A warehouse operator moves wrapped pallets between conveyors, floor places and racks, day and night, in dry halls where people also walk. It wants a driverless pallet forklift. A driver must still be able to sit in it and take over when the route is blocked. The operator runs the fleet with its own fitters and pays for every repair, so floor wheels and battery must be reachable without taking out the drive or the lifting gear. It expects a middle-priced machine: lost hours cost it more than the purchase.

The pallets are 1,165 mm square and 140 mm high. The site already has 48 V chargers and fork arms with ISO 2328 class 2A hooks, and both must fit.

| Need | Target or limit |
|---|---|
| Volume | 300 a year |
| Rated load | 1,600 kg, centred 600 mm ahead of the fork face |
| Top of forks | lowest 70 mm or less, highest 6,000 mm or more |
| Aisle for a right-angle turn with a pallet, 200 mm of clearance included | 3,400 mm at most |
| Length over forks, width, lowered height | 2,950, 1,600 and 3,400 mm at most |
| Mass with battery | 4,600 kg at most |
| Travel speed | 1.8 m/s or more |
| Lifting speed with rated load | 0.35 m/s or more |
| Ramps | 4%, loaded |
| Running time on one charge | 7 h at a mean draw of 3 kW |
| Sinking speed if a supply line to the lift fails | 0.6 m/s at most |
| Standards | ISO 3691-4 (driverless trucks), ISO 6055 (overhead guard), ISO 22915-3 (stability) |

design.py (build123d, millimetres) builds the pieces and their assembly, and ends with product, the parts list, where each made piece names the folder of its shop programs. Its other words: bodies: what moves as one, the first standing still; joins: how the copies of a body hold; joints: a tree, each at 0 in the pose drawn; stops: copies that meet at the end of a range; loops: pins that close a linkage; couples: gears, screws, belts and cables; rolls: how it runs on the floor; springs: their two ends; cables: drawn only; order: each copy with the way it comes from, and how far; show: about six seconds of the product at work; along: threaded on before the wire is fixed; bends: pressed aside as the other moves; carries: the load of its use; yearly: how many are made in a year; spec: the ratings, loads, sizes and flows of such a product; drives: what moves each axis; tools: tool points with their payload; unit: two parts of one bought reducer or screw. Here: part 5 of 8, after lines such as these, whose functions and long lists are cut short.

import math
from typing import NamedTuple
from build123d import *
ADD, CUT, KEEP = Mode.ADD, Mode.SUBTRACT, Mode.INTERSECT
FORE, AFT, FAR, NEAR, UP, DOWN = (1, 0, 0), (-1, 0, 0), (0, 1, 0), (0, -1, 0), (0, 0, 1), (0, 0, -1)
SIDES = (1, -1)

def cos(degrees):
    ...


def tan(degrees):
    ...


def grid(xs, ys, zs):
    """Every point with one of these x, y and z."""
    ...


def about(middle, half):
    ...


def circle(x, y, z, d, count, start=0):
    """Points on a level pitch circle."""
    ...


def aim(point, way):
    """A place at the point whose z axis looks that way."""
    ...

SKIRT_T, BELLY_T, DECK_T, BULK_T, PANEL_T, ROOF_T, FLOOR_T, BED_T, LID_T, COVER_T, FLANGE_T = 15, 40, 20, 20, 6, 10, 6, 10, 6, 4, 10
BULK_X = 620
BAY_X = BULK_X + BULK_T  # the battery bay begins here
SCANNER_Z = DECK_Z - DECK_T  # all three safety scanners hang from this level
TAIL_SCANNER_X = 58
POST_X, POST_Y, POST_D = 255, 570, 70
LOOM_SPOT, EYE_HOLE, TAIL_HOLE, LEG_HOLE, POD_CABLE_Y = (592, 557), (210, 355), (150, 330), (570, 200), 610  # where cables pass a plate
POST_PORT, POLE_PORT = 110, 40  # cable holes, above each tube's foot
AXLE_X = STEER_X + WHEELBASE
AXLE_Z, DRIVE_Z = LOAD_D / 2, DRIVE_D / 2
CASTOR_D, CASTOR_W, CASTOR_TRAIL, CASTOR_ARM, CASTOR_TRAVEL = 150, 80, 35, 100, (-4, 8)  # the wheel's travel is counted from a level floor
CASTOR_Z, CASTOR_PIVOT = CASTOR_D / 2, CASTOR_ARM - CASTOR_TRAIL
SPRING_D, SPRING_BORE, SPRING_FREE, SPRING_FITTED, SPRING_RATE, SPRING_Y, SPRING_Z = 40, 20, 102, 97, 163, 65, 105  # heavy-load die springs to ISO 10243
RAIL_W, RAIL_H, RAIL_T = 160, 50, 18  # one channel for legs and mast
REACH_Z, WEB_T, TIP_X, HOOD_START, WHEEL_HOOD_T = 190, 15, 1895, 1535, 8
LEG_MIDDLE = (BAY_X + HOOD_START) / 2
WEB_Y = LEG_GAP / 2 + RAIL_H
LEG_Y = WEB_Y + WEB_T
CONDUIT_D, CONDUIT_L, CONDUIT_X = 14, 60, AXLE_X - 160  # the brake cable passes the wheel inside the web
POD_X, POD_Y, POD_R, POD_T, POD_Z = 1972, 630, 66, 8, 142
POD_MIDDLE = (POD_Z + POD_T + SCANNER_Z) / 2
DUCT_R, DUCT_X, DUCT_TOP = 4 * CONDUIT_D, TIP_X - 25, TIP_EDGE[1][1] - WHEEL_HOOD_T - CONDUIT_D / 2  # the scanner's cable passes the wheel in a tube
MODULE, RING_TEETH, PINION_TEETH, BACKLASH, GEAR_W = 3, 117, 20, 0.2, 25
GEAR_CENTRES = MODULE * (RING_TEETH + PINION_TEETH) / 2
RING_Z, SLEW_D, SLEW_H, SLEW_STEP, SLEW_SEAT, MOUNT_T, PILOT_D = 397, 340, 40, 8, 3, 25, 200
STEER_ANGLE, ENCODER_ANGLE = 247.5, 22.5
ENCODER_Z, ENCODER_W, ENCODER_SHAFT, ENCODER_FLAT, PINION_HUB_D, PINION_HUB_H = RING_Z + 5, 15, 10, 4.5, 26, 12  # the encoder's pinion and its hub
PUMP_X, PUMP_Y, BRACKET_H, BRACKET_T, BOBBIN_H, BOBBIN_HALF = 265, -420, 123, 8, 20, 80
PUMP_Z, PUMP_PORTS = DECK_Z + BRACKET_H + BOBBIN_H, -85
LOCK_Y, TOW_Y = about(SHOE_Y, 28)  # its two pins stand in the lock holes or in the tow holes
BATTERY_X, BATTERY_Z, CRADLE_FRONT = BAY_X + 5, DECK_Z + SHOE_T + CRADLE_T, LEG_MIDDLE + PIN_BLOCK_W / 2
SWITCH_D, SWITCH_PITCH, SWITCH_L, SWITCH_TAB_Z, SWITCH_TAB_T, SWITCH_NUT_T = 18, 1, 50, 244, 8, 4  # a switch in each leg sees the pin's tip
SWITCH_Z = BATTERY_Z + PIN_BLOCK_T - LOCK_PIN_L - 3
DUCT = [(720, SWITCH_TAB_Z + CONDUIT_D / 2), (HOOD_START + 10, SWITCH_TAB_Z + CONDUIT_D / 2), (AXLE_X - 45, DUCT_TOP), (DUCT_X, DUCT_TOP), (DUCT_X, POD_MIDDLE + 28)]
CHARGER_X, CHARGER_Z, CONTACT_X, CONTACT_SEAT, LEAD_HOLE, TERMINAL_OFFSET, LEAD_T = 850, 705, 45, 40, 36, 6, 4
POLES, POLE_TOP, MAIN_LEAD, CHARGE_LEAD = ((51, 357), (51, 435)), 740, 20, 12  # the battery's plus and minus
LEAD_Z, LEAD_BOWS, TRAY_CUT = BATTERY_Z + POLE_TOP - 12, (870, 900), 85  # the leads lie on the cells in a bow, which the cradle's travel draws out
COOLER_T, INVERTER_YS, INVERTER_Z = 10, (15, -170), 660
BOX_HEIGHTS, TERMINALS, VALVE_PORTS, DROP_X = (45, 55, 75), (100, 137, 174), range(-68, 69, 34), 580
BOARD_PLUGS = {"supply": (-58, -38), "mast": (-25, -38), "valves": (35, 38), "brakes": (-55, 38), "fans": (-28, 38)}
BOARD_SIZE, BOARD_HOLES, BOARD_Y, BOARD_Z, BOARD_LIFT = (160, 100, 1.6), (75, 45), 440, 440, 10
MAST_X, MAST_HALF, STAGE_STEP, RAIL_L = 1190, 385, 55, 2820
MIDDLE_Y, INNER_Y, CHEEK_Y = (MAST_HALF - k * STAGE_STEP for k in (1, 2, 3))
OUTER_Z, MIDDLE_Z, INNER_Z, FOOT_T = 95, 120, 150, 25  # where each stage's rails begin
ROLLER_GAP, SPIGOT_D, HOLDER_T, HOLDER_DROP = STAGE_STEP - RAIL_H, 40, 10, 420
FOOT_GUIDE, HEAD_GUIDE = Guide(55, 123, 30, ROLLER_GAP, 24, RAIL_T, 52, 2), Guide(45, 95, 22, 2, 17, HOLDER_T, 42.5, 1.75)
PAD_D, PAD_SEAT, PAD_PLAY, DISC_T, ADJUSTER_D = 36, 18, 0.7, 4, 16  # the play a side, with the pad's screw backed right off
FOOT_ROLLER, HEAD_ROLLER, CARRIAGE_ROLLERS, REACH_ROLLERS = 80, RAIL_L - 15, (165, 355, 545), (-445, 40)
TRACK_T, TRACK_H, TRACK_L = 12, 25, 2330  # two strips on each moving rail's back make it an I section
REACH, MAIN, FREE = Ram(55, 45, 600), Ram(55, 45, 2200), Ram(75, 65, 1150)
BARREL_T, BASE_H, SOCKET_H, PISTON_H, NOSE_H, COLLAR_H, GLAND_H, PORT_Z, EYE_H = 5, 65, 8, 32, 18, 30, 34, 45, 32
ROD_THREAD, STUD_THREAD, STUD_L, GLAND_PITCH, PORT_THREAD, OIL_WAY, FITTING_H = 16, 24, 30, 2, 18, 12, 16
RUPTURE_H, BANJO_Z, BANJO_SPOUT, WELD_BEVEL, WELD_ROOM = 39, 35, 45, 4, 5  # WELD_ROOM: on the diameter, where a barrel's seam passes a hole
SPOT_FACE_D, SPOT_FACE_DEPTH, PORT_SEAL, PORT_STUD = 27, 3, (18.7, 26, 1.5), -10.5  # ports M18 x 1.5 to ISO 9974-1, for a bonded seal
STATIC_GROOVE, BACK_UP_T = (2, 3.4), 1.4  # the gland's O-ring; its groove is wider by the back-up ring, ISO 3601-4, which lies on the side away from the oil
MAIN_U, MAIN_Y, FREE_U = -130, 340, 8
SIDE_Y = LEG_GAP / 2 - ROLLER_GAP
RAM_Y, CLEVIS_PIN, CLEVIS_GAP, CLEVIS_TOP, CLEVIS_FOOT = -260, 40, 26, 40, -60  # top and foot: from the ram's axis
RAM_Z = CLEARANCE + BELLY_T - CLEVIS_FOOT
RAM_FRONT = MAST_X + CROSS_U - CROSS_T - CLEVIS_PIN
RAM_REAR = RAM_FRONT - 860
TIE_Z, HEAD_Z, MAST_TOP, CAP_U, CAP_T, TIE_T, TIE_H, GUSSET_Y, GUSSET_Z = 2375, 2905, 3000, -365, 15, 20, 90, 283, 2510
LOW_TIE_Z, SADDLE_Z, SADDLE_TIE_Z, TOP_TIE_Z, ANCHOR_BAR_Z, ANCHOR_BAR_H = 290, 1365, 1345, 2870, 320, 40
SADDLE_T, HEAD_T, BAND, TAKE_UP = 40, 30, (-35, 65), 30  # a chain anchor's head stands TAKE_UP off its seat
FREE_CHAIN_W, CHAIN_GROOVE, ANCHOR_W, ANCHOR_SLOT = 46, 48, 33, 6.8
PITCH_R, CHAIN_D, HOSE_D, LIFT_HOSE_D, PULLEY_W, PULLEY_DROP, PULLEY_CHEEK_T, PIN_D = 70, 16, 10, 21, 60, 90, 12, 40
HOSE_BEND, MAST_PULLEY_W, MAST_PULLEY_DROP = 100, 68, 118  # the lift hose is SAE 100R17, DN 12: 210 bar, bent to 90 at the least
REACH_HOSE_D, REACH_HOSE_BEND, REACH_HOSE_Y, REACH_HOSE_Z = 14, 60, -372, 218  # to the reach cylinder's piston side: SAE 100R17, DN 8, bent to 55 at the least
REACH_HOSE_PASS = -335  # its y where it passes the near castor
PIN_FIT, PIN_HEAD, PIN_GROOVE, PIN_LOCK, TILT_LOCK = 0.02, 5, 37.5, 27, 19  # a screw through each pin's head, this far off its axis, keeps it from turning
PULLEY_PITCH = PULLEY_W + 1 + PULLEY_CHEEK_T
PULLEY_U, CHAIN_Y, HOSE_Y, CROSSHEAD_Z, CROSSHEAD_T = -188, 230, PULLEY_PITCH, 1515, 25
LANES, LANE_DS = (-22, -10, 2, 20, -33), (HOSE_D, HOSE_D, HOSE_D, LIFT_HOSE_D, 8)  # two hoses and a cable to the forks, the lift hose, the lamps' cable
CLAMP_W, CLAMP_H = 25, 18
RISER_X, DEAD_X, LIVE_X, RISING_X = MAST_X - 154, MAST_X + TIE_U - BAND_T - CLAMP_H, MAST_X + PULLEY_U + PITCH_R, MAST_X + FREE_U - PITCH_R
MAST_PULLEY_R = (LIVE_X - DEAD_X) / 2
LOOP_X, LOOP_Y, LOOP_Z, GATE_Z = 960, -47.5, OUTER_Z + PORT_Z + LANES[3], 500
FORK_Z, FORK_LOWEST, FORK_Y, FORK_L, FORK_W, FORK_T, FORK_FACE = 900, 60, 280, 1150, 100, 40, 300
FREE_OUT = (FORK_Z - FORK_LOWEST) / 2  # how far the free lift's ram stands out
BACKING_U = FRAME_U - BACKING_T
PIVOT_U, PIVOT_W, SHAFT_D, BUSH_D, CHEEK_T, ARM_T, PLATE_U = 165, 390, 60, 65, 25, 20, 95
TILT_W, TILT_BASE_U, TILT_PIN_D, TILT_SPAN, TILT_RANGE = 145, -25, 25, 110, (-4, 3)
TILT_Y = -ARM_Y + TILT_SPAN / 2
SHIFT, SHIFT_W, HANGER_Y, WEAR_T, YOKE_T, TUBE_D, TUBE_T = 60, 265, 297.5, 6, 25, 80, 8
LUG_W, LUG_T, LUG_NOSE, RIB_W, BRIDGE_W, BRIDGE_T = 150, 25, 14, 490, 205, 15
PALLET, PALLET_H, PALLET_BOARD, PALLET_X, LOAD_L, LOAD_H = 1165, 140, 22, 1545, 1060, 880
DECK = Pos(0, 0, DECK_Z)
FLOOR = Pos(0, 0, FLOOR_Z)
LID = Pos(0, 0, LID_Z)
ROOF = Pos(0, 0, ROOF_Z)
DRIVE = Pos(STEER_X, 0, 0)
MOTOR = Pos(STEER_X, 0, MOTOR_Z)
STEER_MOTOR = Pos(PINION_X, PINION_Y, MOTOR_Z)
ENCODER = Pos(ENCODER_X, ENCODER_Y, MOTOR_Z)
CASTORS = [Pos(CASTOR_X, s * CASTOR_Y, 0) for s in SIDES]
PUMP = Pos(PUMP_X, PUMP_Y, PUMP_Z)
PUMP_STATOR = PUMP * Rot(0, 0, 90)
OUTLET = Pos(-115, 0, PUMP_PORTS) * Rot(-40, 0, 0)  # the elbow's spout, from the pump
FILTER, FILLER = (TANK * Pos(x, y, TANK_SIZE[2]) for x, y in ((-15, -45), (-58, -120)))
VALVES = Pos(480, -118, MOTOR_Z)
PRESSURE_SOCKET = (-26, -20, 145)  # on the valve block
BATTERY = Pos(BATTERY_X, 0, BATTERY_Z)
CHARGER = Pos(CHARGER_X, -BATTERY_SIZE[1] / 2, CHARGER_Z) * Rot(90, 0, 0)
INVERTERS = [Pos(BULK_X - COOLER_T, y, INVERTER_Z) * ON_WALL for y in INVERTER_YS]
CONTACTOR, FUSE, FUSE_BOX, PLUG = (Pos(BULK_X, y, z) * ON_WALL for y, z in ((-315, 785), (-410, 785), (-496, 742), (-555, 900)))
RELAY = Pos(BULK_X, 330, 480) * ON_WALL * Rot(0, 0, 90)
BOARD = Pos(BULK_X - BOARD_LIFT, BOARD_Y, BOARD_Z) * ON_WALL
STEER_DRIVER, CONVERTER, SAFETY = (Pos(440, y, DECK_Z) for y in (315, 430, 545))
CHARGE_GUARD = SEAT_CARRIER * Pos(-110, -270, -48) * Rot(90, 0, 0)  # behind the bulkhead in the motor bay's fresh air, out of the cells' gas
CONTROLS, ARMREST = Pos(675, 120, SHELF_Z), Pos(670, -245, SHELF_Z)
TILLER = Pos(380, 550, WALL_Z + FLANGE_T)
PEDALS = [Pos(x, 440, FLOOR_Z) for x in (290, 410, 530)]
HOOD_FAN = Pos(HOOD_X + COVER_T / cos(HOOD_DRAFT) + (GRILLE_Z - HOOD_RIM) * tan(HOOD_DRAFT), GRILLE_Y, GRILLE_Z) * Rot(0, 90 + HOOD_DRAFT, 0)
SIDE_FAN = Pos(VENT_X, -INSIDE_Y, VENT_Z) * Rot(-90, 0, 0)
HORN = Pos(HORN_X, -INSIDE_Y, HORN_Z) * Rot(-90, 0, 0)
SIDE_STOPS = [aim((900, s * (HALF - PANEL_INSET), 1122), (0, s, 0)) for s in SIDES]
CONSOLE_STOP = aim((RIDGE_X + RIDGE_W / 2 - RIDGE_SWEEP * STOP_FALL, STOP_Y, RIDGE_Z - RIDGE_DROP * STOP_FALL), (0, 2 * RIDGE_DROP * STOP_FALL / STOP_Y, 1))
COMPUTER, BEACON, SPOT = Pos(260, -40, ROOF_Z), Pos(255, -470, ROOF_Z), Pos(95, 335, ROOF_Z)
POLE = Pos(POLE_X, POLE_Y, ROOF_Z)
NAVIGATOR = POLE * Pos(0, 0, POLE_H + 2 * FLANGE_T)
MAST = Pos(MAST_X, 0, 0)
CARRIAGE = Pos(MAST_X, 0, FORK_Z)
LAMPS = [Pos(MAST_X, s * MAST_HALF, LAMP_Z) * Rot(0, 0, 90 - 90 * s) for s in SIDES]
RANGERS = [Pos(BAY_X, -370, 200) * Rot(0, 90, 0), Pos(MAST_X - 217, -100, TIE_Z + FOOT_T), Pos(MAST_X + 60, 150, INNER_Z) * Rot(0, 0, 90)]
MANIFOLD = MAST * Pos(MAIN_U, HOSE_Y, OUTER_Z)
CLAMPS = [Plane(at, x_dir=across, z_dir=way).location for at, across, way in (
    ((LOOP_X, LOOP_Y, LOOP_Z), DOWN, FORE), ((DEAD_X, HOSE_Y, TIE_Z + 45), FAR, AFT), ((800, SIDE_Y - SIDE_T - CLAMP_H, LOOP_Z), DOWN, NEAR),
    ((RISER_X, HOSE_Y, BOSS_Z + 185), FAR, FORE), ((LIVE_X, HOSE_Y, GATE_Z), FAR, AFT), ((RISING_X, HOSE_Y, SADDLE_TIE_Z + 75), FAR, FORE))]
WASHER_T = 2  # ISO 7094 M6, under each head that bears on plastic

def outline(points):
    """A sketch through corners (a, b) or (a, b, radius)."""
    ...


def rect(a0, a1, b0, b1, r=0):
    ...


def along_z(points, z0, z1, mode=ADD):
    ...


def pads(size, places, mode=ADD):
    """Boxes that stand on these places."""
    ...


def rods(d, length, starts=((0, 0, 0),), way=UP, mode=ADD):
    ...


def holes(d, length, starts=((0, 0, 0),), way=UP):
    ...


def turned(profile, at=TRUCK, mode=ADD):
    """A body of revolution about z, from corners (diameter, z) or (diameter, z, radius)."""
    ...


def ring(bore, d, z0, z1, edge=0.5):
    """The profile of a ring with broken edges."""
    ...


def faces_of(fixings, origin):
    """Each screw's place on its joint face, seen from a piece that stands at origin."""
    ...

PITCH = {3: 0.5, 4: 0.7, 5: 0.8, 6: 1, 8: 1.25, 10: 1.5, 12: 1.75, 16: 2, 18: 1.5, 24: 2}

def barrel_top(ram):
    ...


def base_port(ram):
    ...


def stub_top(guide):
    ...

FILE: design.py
def make_fork_latch():
    """Body, spring and pin are drawn as one, in the notch"""
    with BuildPart() as p:
        turned([(0, -9), (15.5, -9), (15.5, 2), (16, 2), (16, 28), (17.5, 28), (17.5, 34), (8, 34), (8, 48), (16, 50), (16, 60, 3), (0, 60)])
    return p.part


# ---------------------------------------------------------------- the load


def make_pallet():
    half = PALLET / 2
    with BuildPart() as p:
        pads((PALLET, 50, PALLET_H - 2 * PALLET_BOARD), grid(half, (25 - half, 0, half - 25), 2 * PALLET_BOARD - PALLET_H))
        pads((140, PALLET, PALLET_BOARD), grid(range(70, PALLET, 160), 0, 0) + grid((70, half, PALLET - 70), 0, PALLET_BOARD - PALLET_H))
    return p.part


def make_wrapped_load():
    layer = LOAD_H / 4
    with BuildPart() as p:
        loft([Plane.XY.offset(k * layer / 2) * outline(rect(inset, LOAD_L - 2 * inset, inset - PALLET / 2, PALLET / 2 - inset,
            80)) for k in range(9) for inset in [10 + 3 * k + 16 * (1 - k % 2)]], ruled=True)
    return p.part


# ---------------------------------------------------------------- standard parts

CAP_HEAD = {3: (5.5, 2.5), 4: (7, 3), 6: (10, 5), 8: (13, 6), 10: (16, 8), 12: (18, 10)}  # across, key
BUTTON_HEAD = {4: (7.6, 2.2, 2.5), 6: (10.5, 3.3, 4), 8: (14, 4.4, 5)}  # across, high, key
SUNK_HEAD = {6: (13.44, 4), 8: (17.92, 5), 10: (22.4, 6)}
HEXAGON = {3: (5.5, 2, 2.4), 6: (10, 4, 5.2), 8: (13, 5.3, 6.8), 12: (18, 7.5, 10.8), 16: (24, 10, 14.8)}  # across flats, head, nut


def hexagon(flats, z0, z1, mode=ADD):
    along_z([p[:2] for p in circle(0, 0, 0, flats / cos(30), 6)], z0, z1, mode)


def socket(key, top, depth):
    hexagon(key, top - depth, top, CUT)


def make_screw(kind, d, length):
    with BuildPart() as p:
        rods(d, length, way=DOWN)
        if kind == "ISO4762":
            rods(CAP_HEAD[d][0], d)
            socket(CAP_HEAD[d][1], d, d / 2)
        elif kind == "ISO4017":
            hexagon(HEXAGON[d][0], 0, HEXAGON[d][1])
        elif kind == "ISO10642":
            turned([(0, 0), (SUNK_HEAD[d][0], 0), (0, -SUNK_HEAD[d][0] / 2)])
            socket(SUNK_HEAD[d][1], 0, d / 3)
        elif kind == "ISO4026":
            socket(d / 2, 0, d / 2)
        else:
            across, high, key = BUTTON_HEAD[d]
            turned([(0, 0), (across, 0), (across, 0.2 * high), (0.55 * across, high), (0, high)])
            socket(key, high, 0.6 * high)
    return p.part


def make_nut(d, height):
    with BuildPart() as p:
        hexagon(HEXAGON[d][0], 0, height)
        holes(d, height)
    return p.part


def make_rivet_nut():
    """Drawn before its shank is bulged behind the wall"""
    with BuildPart() as p:
        turned(ring(6, 9.08, 0, 15, 0.3))
    return p.part


def make_standoff(d, length, stud):
    with BuildPart() as p:
        hexagon(HEXAGON[d][0], -length, 0)
        rods(d, stud, [(0, 0, -length)], DOWN)
        holes(d, 2 * d, way=DOWN)
    return p.part


# ---------------------------------------------------------------- where the copies go


def copies(places, piece):
    return [place * piece for place in places]


def screws(kind, *fixings):
    screw = make_screw(kind, fixings[0].d, fixings[0].length)
    return [aim(p, f.way) * Pos(0, 0, f.grip) * screw for f in fixings for p in f.points]


def under_heads(*fixings):
    return [aim(p, f.way) * Pos(0, 0, f.grip - WASHER_T) for f in fixings for p in f.points]


def pair(x, y, z, t=0):
    """Far and near place of a plate that is t thick along y."""
    return [Pos(x, y, z), Pos(x, -y - t, z)]


def facing(x, y, z):
    """Far and near place of a piece that is turned round for the near side."""
    return [Pos(x, s * y, z) * Rot(0, 0, 90 - 90 * s) for s in SIDES]


def flipped(x, y, z, t=0):
    """Far and near place of a piece that is turned over for the near side."""
    return [Pos(x, y, z), Pos(x, -y, z + t) * Rot(180, 0, 0)]


def raised(places, *heights):
    return [place * Pos(0, 0, z) for place in places for z in heights]


def meshing(angle, z):
    """A pinion at that angle round the gear ring, turned into mesh."""
    return DRIVE * Rot(0, 0, angle) * Pos(GEAR_CENTRES, 0, z) * Rot(0, 0, 180 / PINION_TEETH + (angle - STEER_ANGLE) * RING_TEETH / PINION_TEETH)


PINION, ENCODER_PINION = meshing(STEER_ANGLE, RING_Z), meshing(ENCODER_ANGLE, ENCODER_Z) * Rot(0, 0, 180)
CASTOR_WHEELS = [castor * aim((-CASTOR_TRAIL, 0, CASTOR_Z), FAR) for castor in CASTORS]
SCANNERS = [Pos(TAIL_SCANNER_X, 0, SCANNER_Z), *pair(POD_X, POD_Y, SCANNER_Z)]
STOPS = [CONSOLE_STOP, *SIDE_STOPS]
GROMMETS = [DECK * aim((POST_X, POST_Y - POST_D / 2, FLANGE_T + POST_PORT), NEAR), POLE * aim((0, POST_D / 2, FLANGE_T + POLE_PORT), FAR),
            FLOOR * Pos(*LOOM_SPOT), LID * aim((*LOOM_SPOT, 0), DOWN), ROOF * Pos(*EYE_HOLE),
                *[aim((TIP_X - WHEEL_HOOD_T, y, POD_MIDDLE), AFT) for y in about(0, POD_CABLE_Y)]]
LARGE_GROMMETS = [*[aim((BULK_X, y, LEG_HOLE[1]), AFT) for y in about(0, LEG_HOLE[0])], DECK * Pos(*TAIL_HOLE), ROOF * Pos(POST_X, POST_Y),
                  *[CHARGER * Pos(x, 0, 0) for x in about(0, CONTACT_X)]]
MAIN_RAMS = facing(MAST_X + MAIN_U, MAIN_Y, OUTER_Z)
REACH_RAM = Pos(RAM_REAR + EYE_H, RAM_Y, RAM_Z) * Rot(0, 90, 0)
SMALL_RAMS = [*MAIN_RAMS, REACH_RAM]
GLANDS = [*raised(MAIN_RAMS, barrel_top(MAIN)), REACH_RAM * Pos(0, 0, barrel_top(REACH))]
FREE_RAM = MAST * Pos(FREE_U, 0, INNER_Z) * Rot(0, 0, 180)
FREE_GLAND = FREE_RAM * Pos(0, 0, barrel_top(FREE))
BASE_PORTS = [*[ram * base_port(MAIN) for ram in SMALL_RAMS], FREE_RAM * base_port(FREE)]
ROD_PORT = REACH_RAM * aim((0, REACH.bore / 2 + BARREL_T, barrel_top(REACH) - NOSE_H - 4), FAR)
RAM_EYES = [Pos(RAM_REAR, RAM_Y, RAM_Z), Pos(RAM_FRONT, RAM_Y, RAM_Z) * Rot(0, 0, 180)]
PISTONS, FREE_PISTON = raised(SMALL_RAMS, BASE_H + SOCKET_H), FREE_RAM * Pos(0, 0, BASE_H + SOCKET_H + FREE_OUT)
ROLLER_SEATS = [(body, (MAST_X + u, s * y, z), (0, s, 0)) for body, y, spots in (
    ("reach carriage", SIDE_Y, [(u, REACH_Z) for u in REACH_ROLLERS]),
    ("middle stage", MIDDLE_Y, [(0, MIDDLE_Z + FOOT_ROLLER)]),
    ("inner stage", INNER_Y, [(0, INNER_Z + FOOT_ROLLER)]),
    ("fork carriage", CHEEK_Y, [(0, FORK_Z + w) for w in CARRIAGE_ROLLERS])) for s in SIDES for u, z in spots]
RAIL_HEADS = (("reach carriage", MAST_HALF - RAIL_T, OUTER_Z + HEAD_ROLLER), ("middle stage", MIDDLE_Y - RAIL_T, MIDDLE_Z + HEAD_ROLLER))
HOLDERS = [place for _, y, z in RAIL_HEADS for place in facing(MAST_X, y, z)]
HEAD_SEATS = [(body, (MAST_X, s * (y - HOLDER_T), z), (0, -s, 0)) for body, y, z in RAIL_HEADS for s in SIDES]
ROLLERS, HEAD_ROLLERS = ([aim(at, way) for _, at, way in seats] for seats in (ROLLER_SEATS, HEAD_SEATS))
PADS = [*raised(ROLLERS, stub_top(FOOT_GUIDE) - PAD_SEAT), *raised(HEAD_ROLLERS, stub_top(HEAD_GUIDE) - PAD_SEAT)]
STAGE_RAILS = [*facing(MAST_X, MIDDLE_Y, MIDDLE_Z), *facing(MAST_X, INNER_Y, INNER_Z)]
TRACKS = [rail * Pos(u, 0, RAIL_L) for rail in STAGE_RAILS for u in about(0, (HEAD_GUIDE.d + 1 + TRACK_T) / 2)]
MAIN_PULLEY_Z, FREE_PULLEY_Z = HEAD_Z - PULLEY_DROP, CROSSHEAD_Z + FREE_OUT + CROSSHEAD_T + PULLEY_DROP

MAIN_PULLEYS = [*grid(MAST_X + PULLEY_U, about(0, CHAIN_Y), MAIN_PULLEY_Z), (LIVE_X - MAST_PULLEY_R, HOSE_Y, HEAD_Z - MAST_PULLEY_DROP)]
FREE_PULLEYS = grid(MAST_X + FREE_U, (0, PULLEY_PITCH), FREE_PULLEY_Z)
CHAIN_PULLEYS = [aim(p, FAR) for p in (*MAIN_PULLEYS[:2], FREE_PULLEYS[0])]
PULLEY_CHEEKS = [*[Pos(p) * Pos(0, y, 0) for p in MAIN_PULLEYS[:2] for y in about(0, PULLEY_PITCH / 2)],
                 *[Pos(FREE_PULLEYS[0]) * Pos(0, k * PULLEY_PITCH, 0) * Rot(0, 180, 0) for k in (-0.5, 0.5, 1.5)]]
HOSE_CHEEKS = [Pos(MAIN_PULLEYS[2]) * Pos(0, y, 0) for y in about(0, (MAST_PULLEY_W + 1 + PULLEY_CHEEK_T) / 2)]
PIN_WIDTHS = ([PULLEY_W], [PULLEY_W], [MAST_PULLEY_W], 2 * [PULLEY_W])
PINS = [Plane(p, x_dir=root, z_dir=way).location * Pos(0, 0, -(widths[0] + 1) / 2 - PULLEY_CHEEK_T)
        for p, root, way, widths in zip((*MAIN_PULLEYS, FREE_PULLEYS[0]), (UP, UP, UP, DOWN), (NEAR, FAR, FAR, FAR), PIN_WIDTHS)]
TILT_PINS = [CARRIAGE * Plane((u, TILT_Y + (TILT_SPAN + ARM_T) / 2, TILT_W), x_dir=lock, z_dir=NEAR).location for u, lock in ((TILT_BASE_U, UP), (PIVOT_U, DOWN))]
PIN_LOCKS = [pin * aim((lock, 0, -PIN_HEAD), DOWN) for pins, lock in ((PINS, PIN_LOCK), (TILT_PINS, TILT_LOCK)) for pin in pins]
ANCHOR_SEATS = [*[(p, FOOT_T) for p in grid(MAST_X + PULLEY_U - PITCH_R, about(0, CHAIN_Y), TIE_Z + FOOT_T)],
                *[(p, ANCHOR_BAR_H) for p in grid(MAST_X + PULLEY_U + PITCH_R, about(0, CHAIN_Y), ANCHOR_BAR_Z + ANCHOR_BAR_H)],
                ((MAST_X + FREE_U - PITCH_R, 0, SADDLE_Z + SADDLE_T), SADDLE_T), ((MAST_X + FREE_U + PITCH_R, 0, FORK_Z + LUG_W + LUG_T), LUG_T)]
TILTER = CARRIAGE * Pos(TILT_BASE_U, TILT_Y, TILT_W)
PIVOT = CARRIAGE * Pos(PIVOT_U, 0, PIVOT_W)
FORKS = pair(MAST_X + FORK_FACE, FORK_Y, FORK_Z)

# ---------------------------------------------------------------- words for the parts list

ORANGE, BLACK, GREY, DARK, TREAD, ZINC = "#f05a24 paint", "#2b2d32 paint", "#474c57 plastic", "#232428 plastic", "#7a5a38 plastic", "zinc steel"
TRACTION = "AC induction traction motor 48 V 7.5 kW, 36 N m at 2000 rpm, with encoder bearing and temperature sensor"
GEARBOX = "helical-bevel drive gearbox 17.97:1, output in tapered roller bearings"
CASTOR = (f"spring-loaded stabiliser swivel castor, polyurethane wheel {CASTOR_D} x {CASTOR_W} on sealed bearings, 1,000 kg rolling, 2,500 kg static, "
          f"with two die springs of {SPRING_RATE} N/mm, {SPRING_FREE} mm free")
SLEWING = "sealed four-point slewing bearing 200 x 340"
BRAKE = "spring-applied parking brake 60 N m, 48 V 50 W"
STEERING = "steering gear motor 48 V 0.6 kW, planetary 25.83:1, 65 N m at 88 rpm, with encoder"
ANGLE_ENCODER = "absolute multiturn encoder 24 V 1 W, CAN"
PUMP_MOTOR = "AC induction pump motor 48 V 15 kW with encoder"
CELLS = "traction battery 48 V 620 Ah, lead-acid, DIN 43531 C"
SCANNER = "safety laser scanner 24 V 6 W"
HAND_STEERING = "steering arm with 200 mm hand wheel and friction-damped encoder, 24 V"
UNIT_LOAD = "cartons, stretch-wrapped to a pallet 1165 x 1165"
MAST_ROLLER = "sealed mast roller bearing 55 x 123 x 30"
HEAD_BEARING = "sealed mast roller bearing 45 x 95 x 22"
CHAIN_ROLLER = f"sealed leaf chain roller 40 x 150, {CHAIN_GROOVE} between flanges, double-row cylindrical roller bearing greased for life, C 80 kN, C0 110 kN"
FORK_ARM = "forged and tempered fork arm ISO 2330, 100 x 40 x 1150, 1,000 kg at 600, hooks ISO 2328 2A, with latch"
TILT_RAM = "hydraulic cylinder, bore 70, rod 36, stroke 30, 175 bar, with position encoder"
SHIFT_RAM = "hydraulic cylinder, bore 40, rod 20, stroke 120, 175 bar, with position encoder"


def made(material, finish, **more):
    return {"material": material, "finish": finish, **more}


def plate(finish=BLACK, **more):
    return made("structural steel S355", finish, **more)


def sheet(finish=BLACK, **more):
    return made("mild steel S235", finish, **more)


def bought(name, grams, finish="steel", **more):
    return {"bought": name, "grams": grams, "finish": finish, **more}


def screw(kind, fixing, *_):
    return {"bought": f"{kind} M{fixing.d}x{fixing.length}"}


def clip(shaft, grams):
    return bought(f"circlip DIN 471 {shaft}", grams, "blackened steel", material="spring steel", flexible=True)


def o_ring(bore, cord):
    return {"bought": f"ORING {bore}x{cord}", "material": "rubber NBR"}


def seal(name, grams):
    return bought(name, grams, "#2a7f9e plastic", material="rubber")


def tape(d):
    return bought(f"PTFE-bronze guide tape 9.5 x 2.5, cut for diameter {d}", round(d / 4), "#6b5a3c plastic")


def back_up_ring(d):
    return bought(f"PTFE back-up ring ISO 3601-4 T2, {d - 2 * STATIC_GROOVE[0]} x {d} x {BACK_UP_T}, scarf-cut", 1, "white plastic", material="PTFE")


def thread(male, d, z0, z1, pitch=None):
    return {"male": male, "d": d, "pitch": pitch or PITCH[d], "from": [0, 0, z0], "to": [0, 0, z1]}


def tapped(origin, depth, *fixings):
    """The tapped holes of a bought unit."""
    return [{"male": False, "d": f.d, "pitch": PITCH[f.d], "from": list(p.position), "to": list((p * Pos(0, 0, -depth)).position)} for f in fixings for p in faces_of([f],
        origin)]


def with_folders(pieces):
    return {name: piece if "bought" in piece else {"folder": name.lower().replace(" ", "_"), **piece} for name, piece in pieces.items()}


def each(name, first, last):
    return [f"{name}-{k}" for k in range(first, last + 1)]


def join(how, ones, others):
    """Joins two lists of copies in step; each of the shorter list takes an equal share of the longer."""
    count = max(len(ones), len(others))
    return [[ones[k * len(ones) // count], others[k * len(others) // count], how] for k in range(count)]


def put(names, way=None, travel=0):
    return {"put": names, "from": list(way), "travel": travel} if way else {"put": names}


def steer_in(names, *moves):
    return {"put": names, "path": [list(m) for m in moves]}


def group(name, *steps):
    return {"group": name, "steps": list(steps)}


def hinge(name, base, body, at, axis, **more):
    return {"name": name, "type": "hinge", "on": base, "moves": body, "at": list(at), "axis": list(axis), **more}


def slide(name, base, body, at, axis, low, high, **more):
    return {"name": name, "type": "slide", "on": base, "moves": body, "at": list(at), "axis": list(axis), "range": [low, high], **more}


def stroke(ram, travel):
    """A lift ram's position, with the pulleys that its chains and hoses turn."""
    pulleys = {"main lift": MAIN_PULLEY_NAMES, "free ram": FREE_PULLEY_NAMES}[ram]
    return {ram: travel, **{pulley: -round(math.degrees(travel / r)) for pulley, r in zip(pulleys, (PITCH_R, PITCH_R, MAST_PULLEY_R))}}


def oil_way(place, ram):
    """From the port in a cylinder's base to the underside of its piston."""
    port, piston = place * Pos(0, -ram.bore / 2, PORT_Z), place * Pos(0, 0, BASE_H + SOCKET_H - 2)
    return {"of": "hydraulic oil", "bar": RELIEF_BAR, "in": list(port.position), "out": list(piston.position), "bore": 8}


def anchors(first, last, travel):
    """Each chain anchor goes in with its jam nut on it; the two nuts set the chain's length, and a split pin keeps the lower one on."""
    return [step for k in range(first, last + 1) for step in (
        group(f"anchor {k}", put([f"Chain anchor-{k}"]), put([f"Anchor jam nut-{k}"], DOWN, 100)), put([f"@anchor {k}"], UP, travel),
        put([f"Anchor nut-{k}"], DOWN, 100), put([f"Split pin-{k}"], FAR, 30))]


def anchored(first, last):
    return [copy for name in ("Chain anchor", "Anchor jam nut", "Anchor nut", "Split pin") for copy in each(name, first, last)]


def on_stubs(first, last):
    """What stands still with these roller stubs."""
    return [copy for name in ("Roller stub", "Roller race", "Roller circlip", *PAD_PIECES) for copy in each(name, first, last)]


def on_carriers(first, last):
    return [*[copy for name in ("Head carrier", "Head stub", "Head race", "Head circlip") for copy in each(name, first, last)],
            *[copy for name in PAD_PIECES for copy in each(name, len(ROLLERS) + first, len(ROLLERS) + last)]]


def rollers_on(first, last, *welds):
    """The stubs, and what else is left to weld, go on one weldment; then its pads, rollers and circlips, the far side first."""
    middle = (first + last) // 2
    sides = ((first, middle, FAR, NEAR), (middle + 1, last, NEAR, FAR))
    return [*[step for a, b, way, back in sides for step in (put(each("Roller stub", a, b), way, 60), put(each("Pad screw", a, b), back, 50))], *welds,
            *[step for a, b, way, _ in sides for step in (put(each("Pad disc", a, b), way, 60), put(each("Slide pad", a, b), way, 60),
                *[put([f"Roller race-{k}", f"Roller-{k}"], way, 80) for k in range(a, b + 1)], put(each("Roller circlip", a, b), way, 60))]]


def head_rollers(first, screw_name):
    """A pair of head rollers is built on its carriers and slid in beside the stage that it guides."""
    return [step for n, (out, inward) in enumerate(((FAR, NEAR), (NEAR, FAR))) for k in [first + n] for pad in [len(ROLLERS) + k] for step in (
        group(f"head roller {k}", put([f"Head carrier-{k}"]), put([f"Head stub-{k}"], inward, 60), put([f"Pad screw-{pad}"], out, 40),
            put([f"Pad disc-{pad}"], inward, 60), put([f"Slide pad-{pad}"], inward, 60), put([f"Head race-{k}", f"Head roller-{k}"], inward, 60),
            put([f"Head circlip-{k}"], inward, 60)),
        put([f"@head roller {k}"], UP, 600), put(each(screw_name, 4 * n + 1, 4 * n + 4), out, 80))]


def cylinder(name, way, k, barrel, rod, *more, names=None):
    """A cylinder is welded, then its rod goes in and the gland is screwed home over it."""
    back, (*single, tapes) = tuple(-v for v in way), names or RAM_PIECES
    base, collar, gland, static, back_up, lip, wiper, piston, slipper, band = (f"{piece}-{k}" for piece in single)
    return group(name, put([barrel]), put([base], back, 100), put([collar], way, 100), *more,
                 group(name + " rod", put([rod]), put([piston], back, 80), {"put": [band], "in_place": "wound"}, put([slipper], back, 40)),
                 put([f"@{name} rod"], way, 2600),
                 group(name + " gland", put([gland]), {"put": [back_up, *each(tapes, 2 * k - 1, 2 * k)], "in_place": "wound"}, put([static], back, 40),
                       put([lip], way, 60), put([wiper], way, 60)),
                 put([f"@{name} gland"], way, 700))


MAIN_PULLEY_NAMES, FREE_PULLEY_NAMES = ("far pulley", "near pulley", "main hose pulley"), ("free pulley", "free hose pulley")
CASTOR_NAMES = ("far castor", "near castor")
PAD_PIECES = ("Slide pad", "Pad disc", "Pad screw")
RAM_PIECES = ("Cylinder base", "Gland collar", "Gland", "Bore seal", "Back-up ring", "Rod seal", "Wiper", "Piston", "Piston seal", "Piston tape", "Rod tape")
FREE_RAM_PIECES = ("Free base", "Free collar", "Free gland", "Free bore seal", "Free back-up ring", "Free rod seal", "Free wiper", "Free piston", "Free piston seal",
    "Free piston tape", "Free rod tape")
RELIEF_BAR, LIFT_BAR = 175, 130  # the lift's own relief opens at 2,570 kg on the free lift and 2,310 kg on the main lift
REACH_BAR = 60  # a relief of its own on the reach cylinder's piston side: it pushes 14.3 kN at the most, about as much as it pulls
PISTON_STUD, ROD_SOCKET = thread(True, STUD_THREAD, PISTON_H + 4, PISTON_H + STUD_L), thread(False, STUD_THREAD, 0, STUD_L + 4)
FITTING_STUD = thread(True, PORT_THREAD, PORT_SEAL[2], PORT_STUD)


# ---------------------------------------------------------------- chains, hoses and cables

RUBBER, RED, SHEATH, COPPER, CHAIN = "black rubber", "red rubber", "dark grey plastic", "copper", "blackened steel"
LANE_X, CHARGE_Z = 560, 706


def spot(place, x=0, y=0, z=0):
    return tuple((place * Pos(x, y, z)).position)


def line(d, finish, *runs):
    """A cable along runs of (body, corner, corner, ...), hanging free between them; a corner's fourth figure is its radius."""
    stations, bend = [], HOSE_BEND if d == LIFT_HOSE_D else 3 * d
    for body, *corners in runs:
        points = [Vector(c[:3]) for c in corners]
        ways = [(b - a).normalized() for a, b in zip(points, points[1:])]
        marks = [(points[0], ways[0])]
        for corner, point, before, after in zip(corners[1:], points[1:], ways, ways[1:]):
            reach = (corner[3] if len(corner) > 3 else bend) * tan(before.get_angle(after) / 2)
            marks += [(point - before * reach, before), (point + after * reach, after)]
        marks.append((points[-1], ways[-1]))
        kept = marks[:1] + [(b, way) for (a, _), (b, way) in zip(marks, marks[1:]) if (b - a).dot(way) > 0.5]
        stations += [[body, [round(v, 2) for v in p], [round(v, 4) for v in way]] for p, way in kept]
    return {"d": d, "finish": finish, "through": stations}


def wire(d, *corners, finish=SHEATH):
    return line(d, finish, ("frame", *corners))


def over(body, pulley, y, r=PITCH_R):
    x, _, z = pulley
    return (body, (x - r, y, z), (x - r, y, z + r, r), (x + r, y, z + r, r), (x + r, y, z))


def carried(body, *corners):
    """A run given in the fork carriage's u, y and w."""
    return (body, *[spot(CARRIAGE, *c) for c in corners])


def to_mast(start, k, *onward):
    """Under the battery the lines swing across the reach stroke, one above the other, between two clamps."""
    behind, flank, beam, z = 660, CLAMPS[2].position.Y, 940, LOOP_Z - LANES[k]
    return (("frame", *start, (LOOP_X, start[-1][1] - 60, z), (LOOP_X, LOOP_Y + CLAMP_W, z)),
            ("reach carriage", (behind, flank - HOSE_BEND, z), (behind, flank, z), (beam, flank, z), (beam, onward[0][1], z), *onward))


def riser(y):
    return (RISER_X, y, 2120), (DEAD_X, y, 2290), (DEAD_X, y, TIE_Z + BAND[1])


def to_forks(finish, start, k, w):
    """Up the outer mast, over its pulley, down to the inner stage's foot, up over the crosshead and down to the selector valve."""
    y, turn = HOSE_Y + LANES[k], GATE_Z - 70
    return line(HOSE_D, finish, *to_mast(start, k, (RISER_X, y, LOOP_Z - LANES[k]), *riser(y)), over("middle stage", MAIN_PULLEYS[2], y, MAST_PULLEY_R),
                ("inner stage", (LIVE_X, y, GATE_Z + 30), (LIVE_X, y, turn), (LIVE_X + 60, y, turn), (LIVE_X + 60, y, 1200), (RISING_X, y, 1330), (RISING_X, y, 1450)),
                over("free ram", FREE_PULLEYS[1], y), carried("fork carriage", (FREE_U + PITCH_R, y, 310), (FREE_U + PITCH_R, y, w), (FREE_U + PITCH_R, 118, w)))


def chain(dead, pulley, live, y):
    """One strand of a leaf chain's width, from (body, anchor) over (body, pulley) to (body, anchor); its links are drawn as a cord"""
    def end(anchor, *heights):
        x, middle, z = ANCHOR_SEATS[anchor][0]
        return [(x, middle + y, z + TAKE_UP + h) for h in heights]

    return line(CHAIN_D, CHAIN, (dead[0], *end(dead[1], 45, 60)), over(*pulley, pulley[1][1] + y), (live[0], *end(live[1], 60, 45)))


def from_port(k, z):
    _, y, top = spot(VALVES, 0, VALVE_PORTS[k], 20)
    return (DROP_X, y, top), (DROP_X, y, z)


def under_deck(x, along, k, y):
    """From the valve board's mast plug, down through the deck and along the bulkhead."""
    z = LOOP_Z - LANES[k]
    return *from_board("mast", x, along), (x, 490, 300), (x, 490, z), (600, 300, z), (600, y, z)


def from_contact(side):
    """From a charging bar's terminal through the tray's wall and up beside the cells, to the sealed splice where its round lead begins."""
    x, y, _ = turn = spot(CHARGER, side * CONTACT_X, -TERMINAL_OFFSET, -14.25)
    return spot(CHARGER, side * CONTACT_X, -TERMINAL_OFFSET, CONTACT_SEAT - LEAD_T), turn, (x, y, BATTERY_Z + CHARGE_Z), (x, y + 20, BATTERY_Z + CHARGE_Z)


def bus_bar(along, *corners):
    """From one inverter's terminal to the other's, by corners (up, out from the cooling plate)."""
    return wire(LEAD_T, *[spot(INVERTERS[k], along, *corner) for k, way in ((1, 1), (0, -1)) for corner in corners[::way]], finish=COPPER)


def from_board(plug, x, along=0):
    _, y, z = start = spot(BOARD, BOARD_PLUGS[plug][0] + along, BOARD_PLUGS[plug][1], BOARD_SIZE[2])
    return start, (x, y, z)


def from_box(box, y, z, x=0):
    """Up from the socket of a control box on the deck."""
    place, height = box
    start = spot(place, 50 + x, y, height + 14)
    return start, (*start[:2], z)


def from_inverter(k, along, x=526, row=0):
    start = spot(INVERTERS[k], along, 25 + row, 66)
    return start, (x, *start[1:])


def post(k, n, x=None):
    """An inverter's terminal (B+, B-, U, V, W from the near side), or a point in front of it."""
    tip = spot(INVERTERS[k], 60 - 30 * n, 70, 64)
    return (x or tip[0], *tip[1:])


def lane(k, y):
    """From under the floor through the mount's far web, and up into the motor bay."""
    z, rise = 385 - 12 * k, 100 - 14 * k
    return (LANE_X, y, z), (LANE_X, rise, z), (LANE_X, rise, 515)


def leg(side, k, *start):
    """Down through the deck, and through the bulkhead into a leg; three cables lie one over the other in its grommet."""
    (x, y, _), hole_y, z = start[-1], side * LEG_HOLE[0], LEG_HOLE[1] + 8 - 8 * k
    across = [(x, y, 250 - 8 * k), (x, hole_y + 80, 250 - 8 * k), (x, hole_y, z)] if side < 0 else [(x, y, z), (595, hole_y, z)]
    return *start, *across, (BAY_X + 15, hole_y, z)


FREE_LANE, LAMP_LANE = HOSE_Y + LANES[3], HOSE_Y + LANES[4]
STEERER, SUPPLY, GUARD = zip((STEER_DRIVER, CONVERTER, SAFETY), BOX_HEIGHTS)
MAIN_ENDS, FREE_END = [spot(port, z=RUPTURE_H) for port in BASE_PORTS[:2]], spot(BASE_PORTS[3], BANJO_SPOUT, 0, BANJO_Z)
BASE_END, ROD_END = (spot(port, z=FITTING_H) for port in (BASE_PORTS[2], ROD_PORT))

CHAINS = [*[chain(("reach carriage", k), ("middle stage", MAIN_PULLEYS[k]), ("inner stage", k + 2), y) for k in (0, 1) for y in about(0, CHAIN_D / 2)],
          *[chain(("inner stage", 4), ("free ram", FREE_PULLEYS[0]), ("fork carriage", 5), y) for y in (0, *about(0, (FREE_CHAIN_W - CHAIN_D) / 2))]]

HOSES = [
    # pump, valve block, filter: 57 L/min in hoses of 12.7 bore; the suction spigots' 32 gives 1.2 m/s
    wire(LIFT_HOSE_D, spot(PUMP * OUTLET, z=35), spot(PUMP * OUTLET, z=212), spot(PUMP * OUTLET, 158, 0, 212), spot(VALVES, -116, -66, 50), spot(VALVES, -58, -66, 50),
        finish=RUBBER),
    wire(LIFT_HOSE_D, spot(VALVES, -30, -66, 118), (*spot(VALVES, -30, -66)[:2], FILTER.position.Z + 24), spot(FILTER, 0, 90, 24), spot(FILTER, 0, 58, 24), finish=RUBBER),
    # reach cylinder
    wire(REACH_HOSE_D, *[(*corner, REACH_HOSE_BEND) for corner in (*from_port(0, REACH_HOSE_Z), *grid((DROP_X, 430), REACH_HOSE_PASS, REACH_HOSE_Z),
        *grid((300, BASE_END[0]), REACH_HOSE_Y, RAM_Z), BASE_END)], finish=RUBBER),
    wire(HOSE_D, *from_port(1, 235), (ROD_END[0], -180, 235), (ROD_END[0], -180, RAM_Z), ROD_END, finish=RUBBER),
    # The three lift rams share one line; with the rated load the free lift needs 87 bar and rises first, the main lift 101.
    line(LIFT_HOSE_D, RUBBER, *to_mast(from_port(2, OUTER_Z + PORT_Z), 3, spot(MANIFOLD, -18, 0, PORT_Z))),
    *[line(12, ZINC, ("reach carriage", spot(MANIFOLD, 0, 30 * s, PORT_Z), end)) for s, end in zip(SIDES, MAIN_ENDS)],
    line(LIFT_HOSE_D, RUBBER, ("reach carriage", spot(MANIFOLD, 0, LANES[3], 62), spot(MANIFOLD, 0, LANES[3], 110), (RISER_X, FREE_LANE, 280), *riser(FREE_LANE)),
        over("middle stage", MAIN_PULLEYS[2], FREE_LANE, MAST_PULLEY_R),
         ("inner stage", (LIVE_X, FREE_LANE, GATE_Z + 30), (LIVE_X, FREE_LANE, GATE_Z - 75), (*FREE_END[:2], GATE_Z - 145), FREE_END)),
    # tilt and sideshift
    *[to_forks(RUBBER, from_port(port, LOOP_Z - LANES[k]), k, w) for port, k, w in ((4, 0, 210), (3, 1, 240))],
    *[line(6, RUBBER, carried("fork carriage", (PLATE_U, 142, w), (137, 142, w), (137, -60, w - 15)),
        carried("tilt barrel", (137, y + 30, w - 20), (137, y, 175), (113, y, 175))) for y, w in zip(about(TILT_Y, 14), (202, 212))],
    line(6, RUBBER, carried("fork carriage", (PLATE_U, 162, 212), (115, 162, 212)), carried("yoke", (145, 162, 212), (PIVOT_U, 162, 212), (PIVOT_U, 162, SHIFT_W - 31))),
    line(6, RUBBER, carried("fork carriage", (PLATE_U, 152, 212), (150, 152, 212), (150, 125, 212)),
        carried("yoke", (PIVOT_U, 20, 212), (PIVOT_U, -12, 212), (PIVOT_U, -12, SHIFT_W - 26))),
]

WIRES = [
    # 48 V: charging contacts, charge guard, battery, plug, fuse, contactor, inverters, motors; those of 4 are insulated flat bars of 4 x 25
    *[wire(LEAD_T, *from_contact(side), finish=finish) for side, finish in ((-1, RED), (1, RUBBER))],
    wire(CHARGE_LEAD, from_contact(-1)[-1], *[spot(BATTERY, x, y, CHARGE_Z) for x, y in ((160, -560), (175, -520), (175, -400), (92, -300), (92, 250))],
        spot(BATTERY, 92, 325, POLE_TOP - 12), (LEAD_BOWS[0] - 25, 325, LEAD_Z), (LEAD_BOWS[0] - 25, -510, LEAD_Z), (590, -510, LEAD_Z), spot(CHARGE_GUARD, 360, 22, 20),
        spot(CHARGE_GUARD, 56, 22, 20), finish=RED),
    wire(CHARGE_LEAD, from_contact(1)[-1], *[spot(BATTERY, x, y, CHARGE_Z) for x, y in ((250, -560), (258, -520), (258, 560), (92, 560), (92, POLES[1][1] + 50))],
        spot(BATTERY, POLES[1][0] + 8, POLES[1][1] + 10, CHARGE_Z), finish=RUBBER),
    wire(LEAD_T, spot(CHARGE_GUARD, 0, -35, 20), spot(CHARGE_GUARD, 0, -50, 20), spot(FUSE, -20, 23, 200), spot(FUSE, -28, 23, 36), spot(FUSE, -28, 6, 36), finish=RED),
    *[wire(MAIN_LEAD, spot(BATTERY, x + 13, y, POLE_TOP - 12), (bow, y, LEAD_Z), (bow, PLUG.position.Y - along, LEAD_Z), (BULK_X - 26, PLUG.position.Y - along, LEAD_Z),
        spot(PLUG, along, 55, 26), finish=finish) for (x, y), bow, along, finish in zip(POLES, LEAD_BOWS, (-22, 22), (RED, RUBBER))],
    wire(MAIN_LEAD, spot(PLUG, -22, -55, 26), spot(PLUG, -22, -115, 26), spot(FUSE, 34, 0, 41), finish=RED),
    wire(4, spot(FUSE, -28, 0, 42), spot(FUSE, -28, 0, 80), spot(CONTACTOR, 14, 20, 80), spot(CONTACTOR, 14, 20, 65), finish=COPPER),
    wire(MAIN_LEAD, spot(CONTACTOR, -20, 20, 66), spot(INVERTERS[1], 60, 145, 70), spot(INVERTERS[1], 60, 78, 66), finish=RED),
    wire(MAIN_LEAD, spot(PLUG, 22, -55, 26), spot(PLUG, 22, -130, 26), (540, -490, 770), (486, -330, 765), post(1, 1, 480), post(1, 1), finish=RUBBER),
    # B- is cranked out into a plane of its own, and passes B+ with 18 of air
    bus_bar(60, (78, 54.5), (145, 54.5)),
    bus_bar(30, (78, 58), (84, 58), (94, 76.5), (114, 76.5)),
    *[wire(12, post(0, n), post(0, n, 510), spot(MOTOR, 165, 0, z), spot(MOTOR, 122, 0, z), finish=RUBBER) for n, z in zip((4, 3, 2), TERMINALS)],
    *[wire(14, post(1, n), post(1, n, 450 - 20 * n), (450 - 20 * n, PUMP_Y + 165, PUMP_Z + z + 70), spot(PUMP_STATOR, 165, 0, z), spot(PUMP_STATOR, 122, 0, z), finish=RUBBER)
      for n, z in zip((2, 3, 4), TERMINALS)],
    # by the fuse box: from ahead of the contactor to the converter, from behind it to the steering controller
    wire(5, spot(FUSE, -28, -6, 36), spot(FUSE, -28, -28, 36), spot(FUSE_BOX, -26, 15, 36), finish=RED),
    wire(7, spot(CONTACTOR, -14, 14, 61), spot(CONTACTOR, -14, -50, 61), spot(FUSE_BOX, -26, -7, 36), finish=RED),
    wire(7, spot(PLUG, 0, -55, 10), spot(PLUG, 0, -145, 10), spot(FUSE_BOX, 26, 13, 10), finish=RUBBER),
    wire(10, *from_box(STEERER, -18, 385), *lane(0, 297), (590, 108, 590), (598, 108, 827), spot(FUSE_BOX, -70, 85, 22), spot(FUSE_BOX, -8, 85, 9),
        spot(FUSE_BOX, -8, 25, 9)),
    wire(8, *from_box(SUPPLY, -18, 378), (571, 412, 360), (571, 150, 360), (610, 113, 480), (610, 109, 842), (596, 60, 842), spot(FUSE_BOX, -60, 100, 24),
        spot(FUSE_BOX, 6, 98, 9), spot(FUSE_BOX, 6, 25, 9)),
    # precharge relay: both sides of the contactor, its coil, and the key lines to the inverters and the steering controller
    *[wire(5, spot(CONTACTOR, along, 26, 60), spot(CONTACTOR, along, 71, 60), finish=RED) for along in (14, -12)],
    wire(5, spot(CONTACTOR, 0, 35, 34), spot(CONTACTOR, 0, 92, 34), spot(CONTACTOR, 0, 92, 50)),
    wire(5, (530, -289, 868), (530, -158, 868), (518, -158, 800), *from_inverter(1, -12, 518)[::-1]),
    wire(5, (540, -289, 876), (540, 0, 876), (518, 0, 800), *from_inverter(0, 15, 518, 8)[::-1]),
    wire(5, (560, -289, 870), (560, -240, 870), (600, -180, 870), (600, 70, 870), (585, 100, 845), (585, 118, 760), (585, 118, 520), (570, 125, 390), (570, 260, 390), (555, 290, 405),
        *from_box(STEERER, -18, 405, -9)[::-1]),
    # steering motor and its encoders; the traction motor's brake and encoder; the pump's encoder; the lift's pressure sensors
    wire(10, *from_box(STEERER, -4, 373), *lane(1, 311), (500, -5, 545), (412, -20, 550), (385, -90, 570), (350, -150, 675),
        spot(STEER_MOTOR, 100, 0, 183), spot(STEER_MOTOR, 62, 0, 183)),
    wire(6, *from_box(STEERER, 8, 361), *lane(2, 323), (520, 75, 575), spot(ENCODER, z=83), spot(ENCODER, z=46)),
    wire(6, *from_inverter(0, 24), (470, -30, 790), spot(MOTOR, 100, 0, 298), spot(MOTOR, 75, 0, 298)),
    wire(5, *from_inverter(0, 16), (470, -40, 702), spot(MOTOR, 91, -36, 210)),
    wire(5, *from_inverter(1, 16), (490, -215, 690), (470, -255, 640), (380, -258, 650), (358, -310, 660), spot(PUMP, 69, 69, 210)),
    wire(5, *from_inverter(1, 2, 520), (*spot(VALVES, *PRESSURE_SOCKET)[:2], INVERTER_Z + 25), spot(VALVES, *PRESSURE_SOCKET)),
    # 24 V and CAN
    wire(8, *from_box(SUPPLY, 18, 400), *from_box(GUARD, -20, 400)[::-1]),
    wire(8, *from_box(SUPPLY, 0, from_board("supply", 0)[0][2]), *from_board("supply", 560)[::-1]),
    wire(6, *from_box(GUARD, -20, 420, 8), (540, 500, 420), *lane(5, 400), (526, 20, 560), *from_inverter(0, -5)[::-1]),
    wire(6, *from_inverter(0, 8, 515), *from_inverter(1, -20, 515)[::-1]),
    # the safety controller's outputs: contactor coil, the steering's safe torque off, valve relay
    wire(5, *from_box(GUARD, -12, 432, 8), (535, 420, 432), (540, 390, 338), (572, 330, 338), (572, -5, 338), (590, -5, 530), (550, -20, 556), (548, -255, 556),
        (548, -255, 715), spot(CONTACTOR, -26, -25, 45)),
    wire(5, *from_box(GUARD, -4, 440, -8), *from_box(STEERER, 18, 440, -8)[::-1]),
    wire(5, *from_box(GUARD, -20, 455), spot(RELAY, 15, 0, 110), spot(RELAY, 15, 0, 42)),
    # valve board: valve block, mast, wheel brakes, fans and horn
    wire(10, *from_board("valves", 545), spot(RELAY, -2, 12, 75), spot(RELAY, -2, 12, 42)),
    wire(10, spot(RELAY, -26, 15, 32), spot(RELAY, -50, 15, 32), *lane(3, 345), (535, 0, 550), (510, -15, 664), spot(VALVES, 26, 58, 172)),
    to_forks(SHEATH, under_deck(565, 0, 2, -95), 2, 270),
    line(LANE_DS[4], SHEATH, *to_mast(under_deck(552, -6, 4, -70), 4, (RISER_X, LAMP_LANE, LOOP_Z - LANES[4]), (RISER_X, LAMP_LANE, 2000), (1000, -300, 2080),
        (1000, -443, 2150), spot(LAMPS[1], 36, 58, 20))),
    line(5, SHEATH, ("reach carriage", spot(LAMPS[1], 36, 58, 28), (995, -443, 2158), (975, -300, 2300), (DEAD_X, LAMP_LANE, 2315), (DEAD_X, LAMP_LANE, 2475),
        spot(RANGERS[1], 0, 16, 35))),
    line(5, SHEATH, ("reach carriage", spot(LAMPS[0], -36, 58, 13), (980, 443, 2143), (980, -443, 2143), spot(LAMPS[1], 36, 58, 13))),
    line(5, SHEATH, ("inner stage", (LIVE_X + 60, HOSE_Y + LANES[2], GATE_Z), (MAST_X - 50, 150, 400), (MAST_X - 50, 150, 175), spot(RANGERS[2], 0, 16, 25))),
    line(5, SHEATH, carried("fork carriage", (PLATE_U, 132, 224), (124, 132, 224), (124, 100, 224)), carried("fork frame", (195, 15, 160), (BACKING_U + 0.5, 15, 160))),
    line(4, SHEATH, carried("fork carriage", (PLATE_U, 152, 228), (118, 152, 228)), carried("yoke", (135, 152, 235), (143, 152, 243))),
    line(4, SHEATH, carried("fork carriage", (PLATE_U, 132, 204), (127, 132, 204), (127, -40, 170)),
        carried("tilt barrel", (127, -85, 168), (127, -100, 168), (113, -100, 168))),
    wire(5, *from_board("mast", 542, 6), (542, 492, 300), (542, 492, 205), (545, -285, RAM_Z + 45), (600, -288, RAM_Z + 31), (665, -288, RAM_Z + 31),
        spot(RANGERS[0], 0, 16, 25)),
    *[wire(4, *leg(s, 1, *from_board("brakes", 555, 2 * s), (555, 522 + 5 * s, 300)), (800, s * 530, AXLE_Z), (1500, s * 530, AXLE_Z),
        *grid((CONDUIT_X - 30, AXLE_X - 82), s * (WEB_Y + 5), AXLE_Z), (AXLE_X - 82, s * (LEG_Y + 2), AXLE_Z)) for s in SIDES],
    wire(6, *from_board("fans", 545), *lane(4, 380), (575, 108, 545), (575, 108, 826), (575, -420, 826), (390, -430, 826), spot(SIDE_FAN, 82, -40, 15),
        spot(SIDE_FAN, 60, -40, 15)),
    wire(5, spot(SIDE_FAN, 40, -60, 14), spot(SIDE_FAN, 40, -290, 14), spot(HORN, 0, 90, 14), spot(HORN, 0, 42, 14)),
    wire(5, spot(SIDE_FAN, -60, 0, 16), (200, -570, 700), (138, -440, 700), (90, -250, 690), spot(HOOD_FAN, -40, -60, 14)),
    # safety controller: scanners, lock switches, stop buttons, controls, pedals
    wire(6, *from_box(GUARD, -12, 420, -8), (300, 380, 420), (280, 370, 320), (150, 330, 320), (150, 330, 230), (TAIL_SCANNER_X, 150, 230),
        spot(SCANNERS[0], 0, 40, -30)),

    *[wire(6, *leg(s, 0, *from_box(GUARD, 5 * s, 395, 8), (545, 545 + 5 * s, 395)), (DUCT[0][0] - 20, s * POD_CABLE_Y, DUCT[0][1]),
        *[(x, s * POD_CABLE_Y, z, DUCT_R) for x, z in DUCT[1:-1]], (DUCT_X, s * POD_CABLE_Y, POD_MIDDLE), (POD_X - 40, s * POD_CABLE_Y, POD_MIDDLE)) for s in SIDES],
    *[wire(4, *leg(s, 2, *from_box(GUARD, 7, z, row), (510, 552, z), (*drop, z)), (800, s * LOCK_Y, 120), (LEG_MIDDLE, s * LOCK_Y, 120),
        (LEG_MIDDLE, s * LOCK_Y, SWITCH_Z - SWITCH_L - 12)) for s, row, z, drop in ((1, 0, 405, (566, 553)), (-1, -8, 413, (537, 545)))],
    wire(6, *from_box(GUARD, 20, 510, 8), (595, 562, 510), (595, 562, 1122), spot(SIDE_STOPS[0], z=-70), spot(SIDE_STOPS[0], z=-40)),
    *[wire(5, spot(stop, z=-40), spot(stop, z=-100), spot(CONSOLE_STOP, z=-170), spot(CONSOLE_STOP, z=-40)) for stop in SIDE_STOPS],
    wire(6, *from_box(GUARD, 12, 500, 8), (596, 553, 500), (596, 553, 1140), (610, 120, 1140), spot(CONTROLS, z=-49), spot(CONTROLS)),
    wire(6, *from_box(GUARD, 16, 520), (587, 557, 520), (587, 557, 1000), spot(TILLER, 150, 0, -240), spot(TILLER, z=-240), spot(TILLER)),
    *[wire(5, spot(pedal), spot(pedal, z=-40), *from_box(GUARD, 6 * k - 10, 470)[::-1]) for k, pedal in enumerate(PEDALS)],
    # up the post to the navigation computer, and on to what the roof carries
    wire(8, *from_box(GUARD, -20, 400, -8), (400, 490, 400), (POST_X, 490, 400), (POST_X, POST_Y, 400), (POST_X, POST_Y, 2228), (398, 300, 2209),
        spot(COMPUTER, 138, 105, 9), spot(COMPUTER, 80, 105, 9)),
    wire(7, spot(COMPUTER, 80, 85, 9), spot(POLE, 0, 130, 9), spot(POLE, 0, 70, 50), spot(POLE, z=50), spot(NAVIGATOR)),
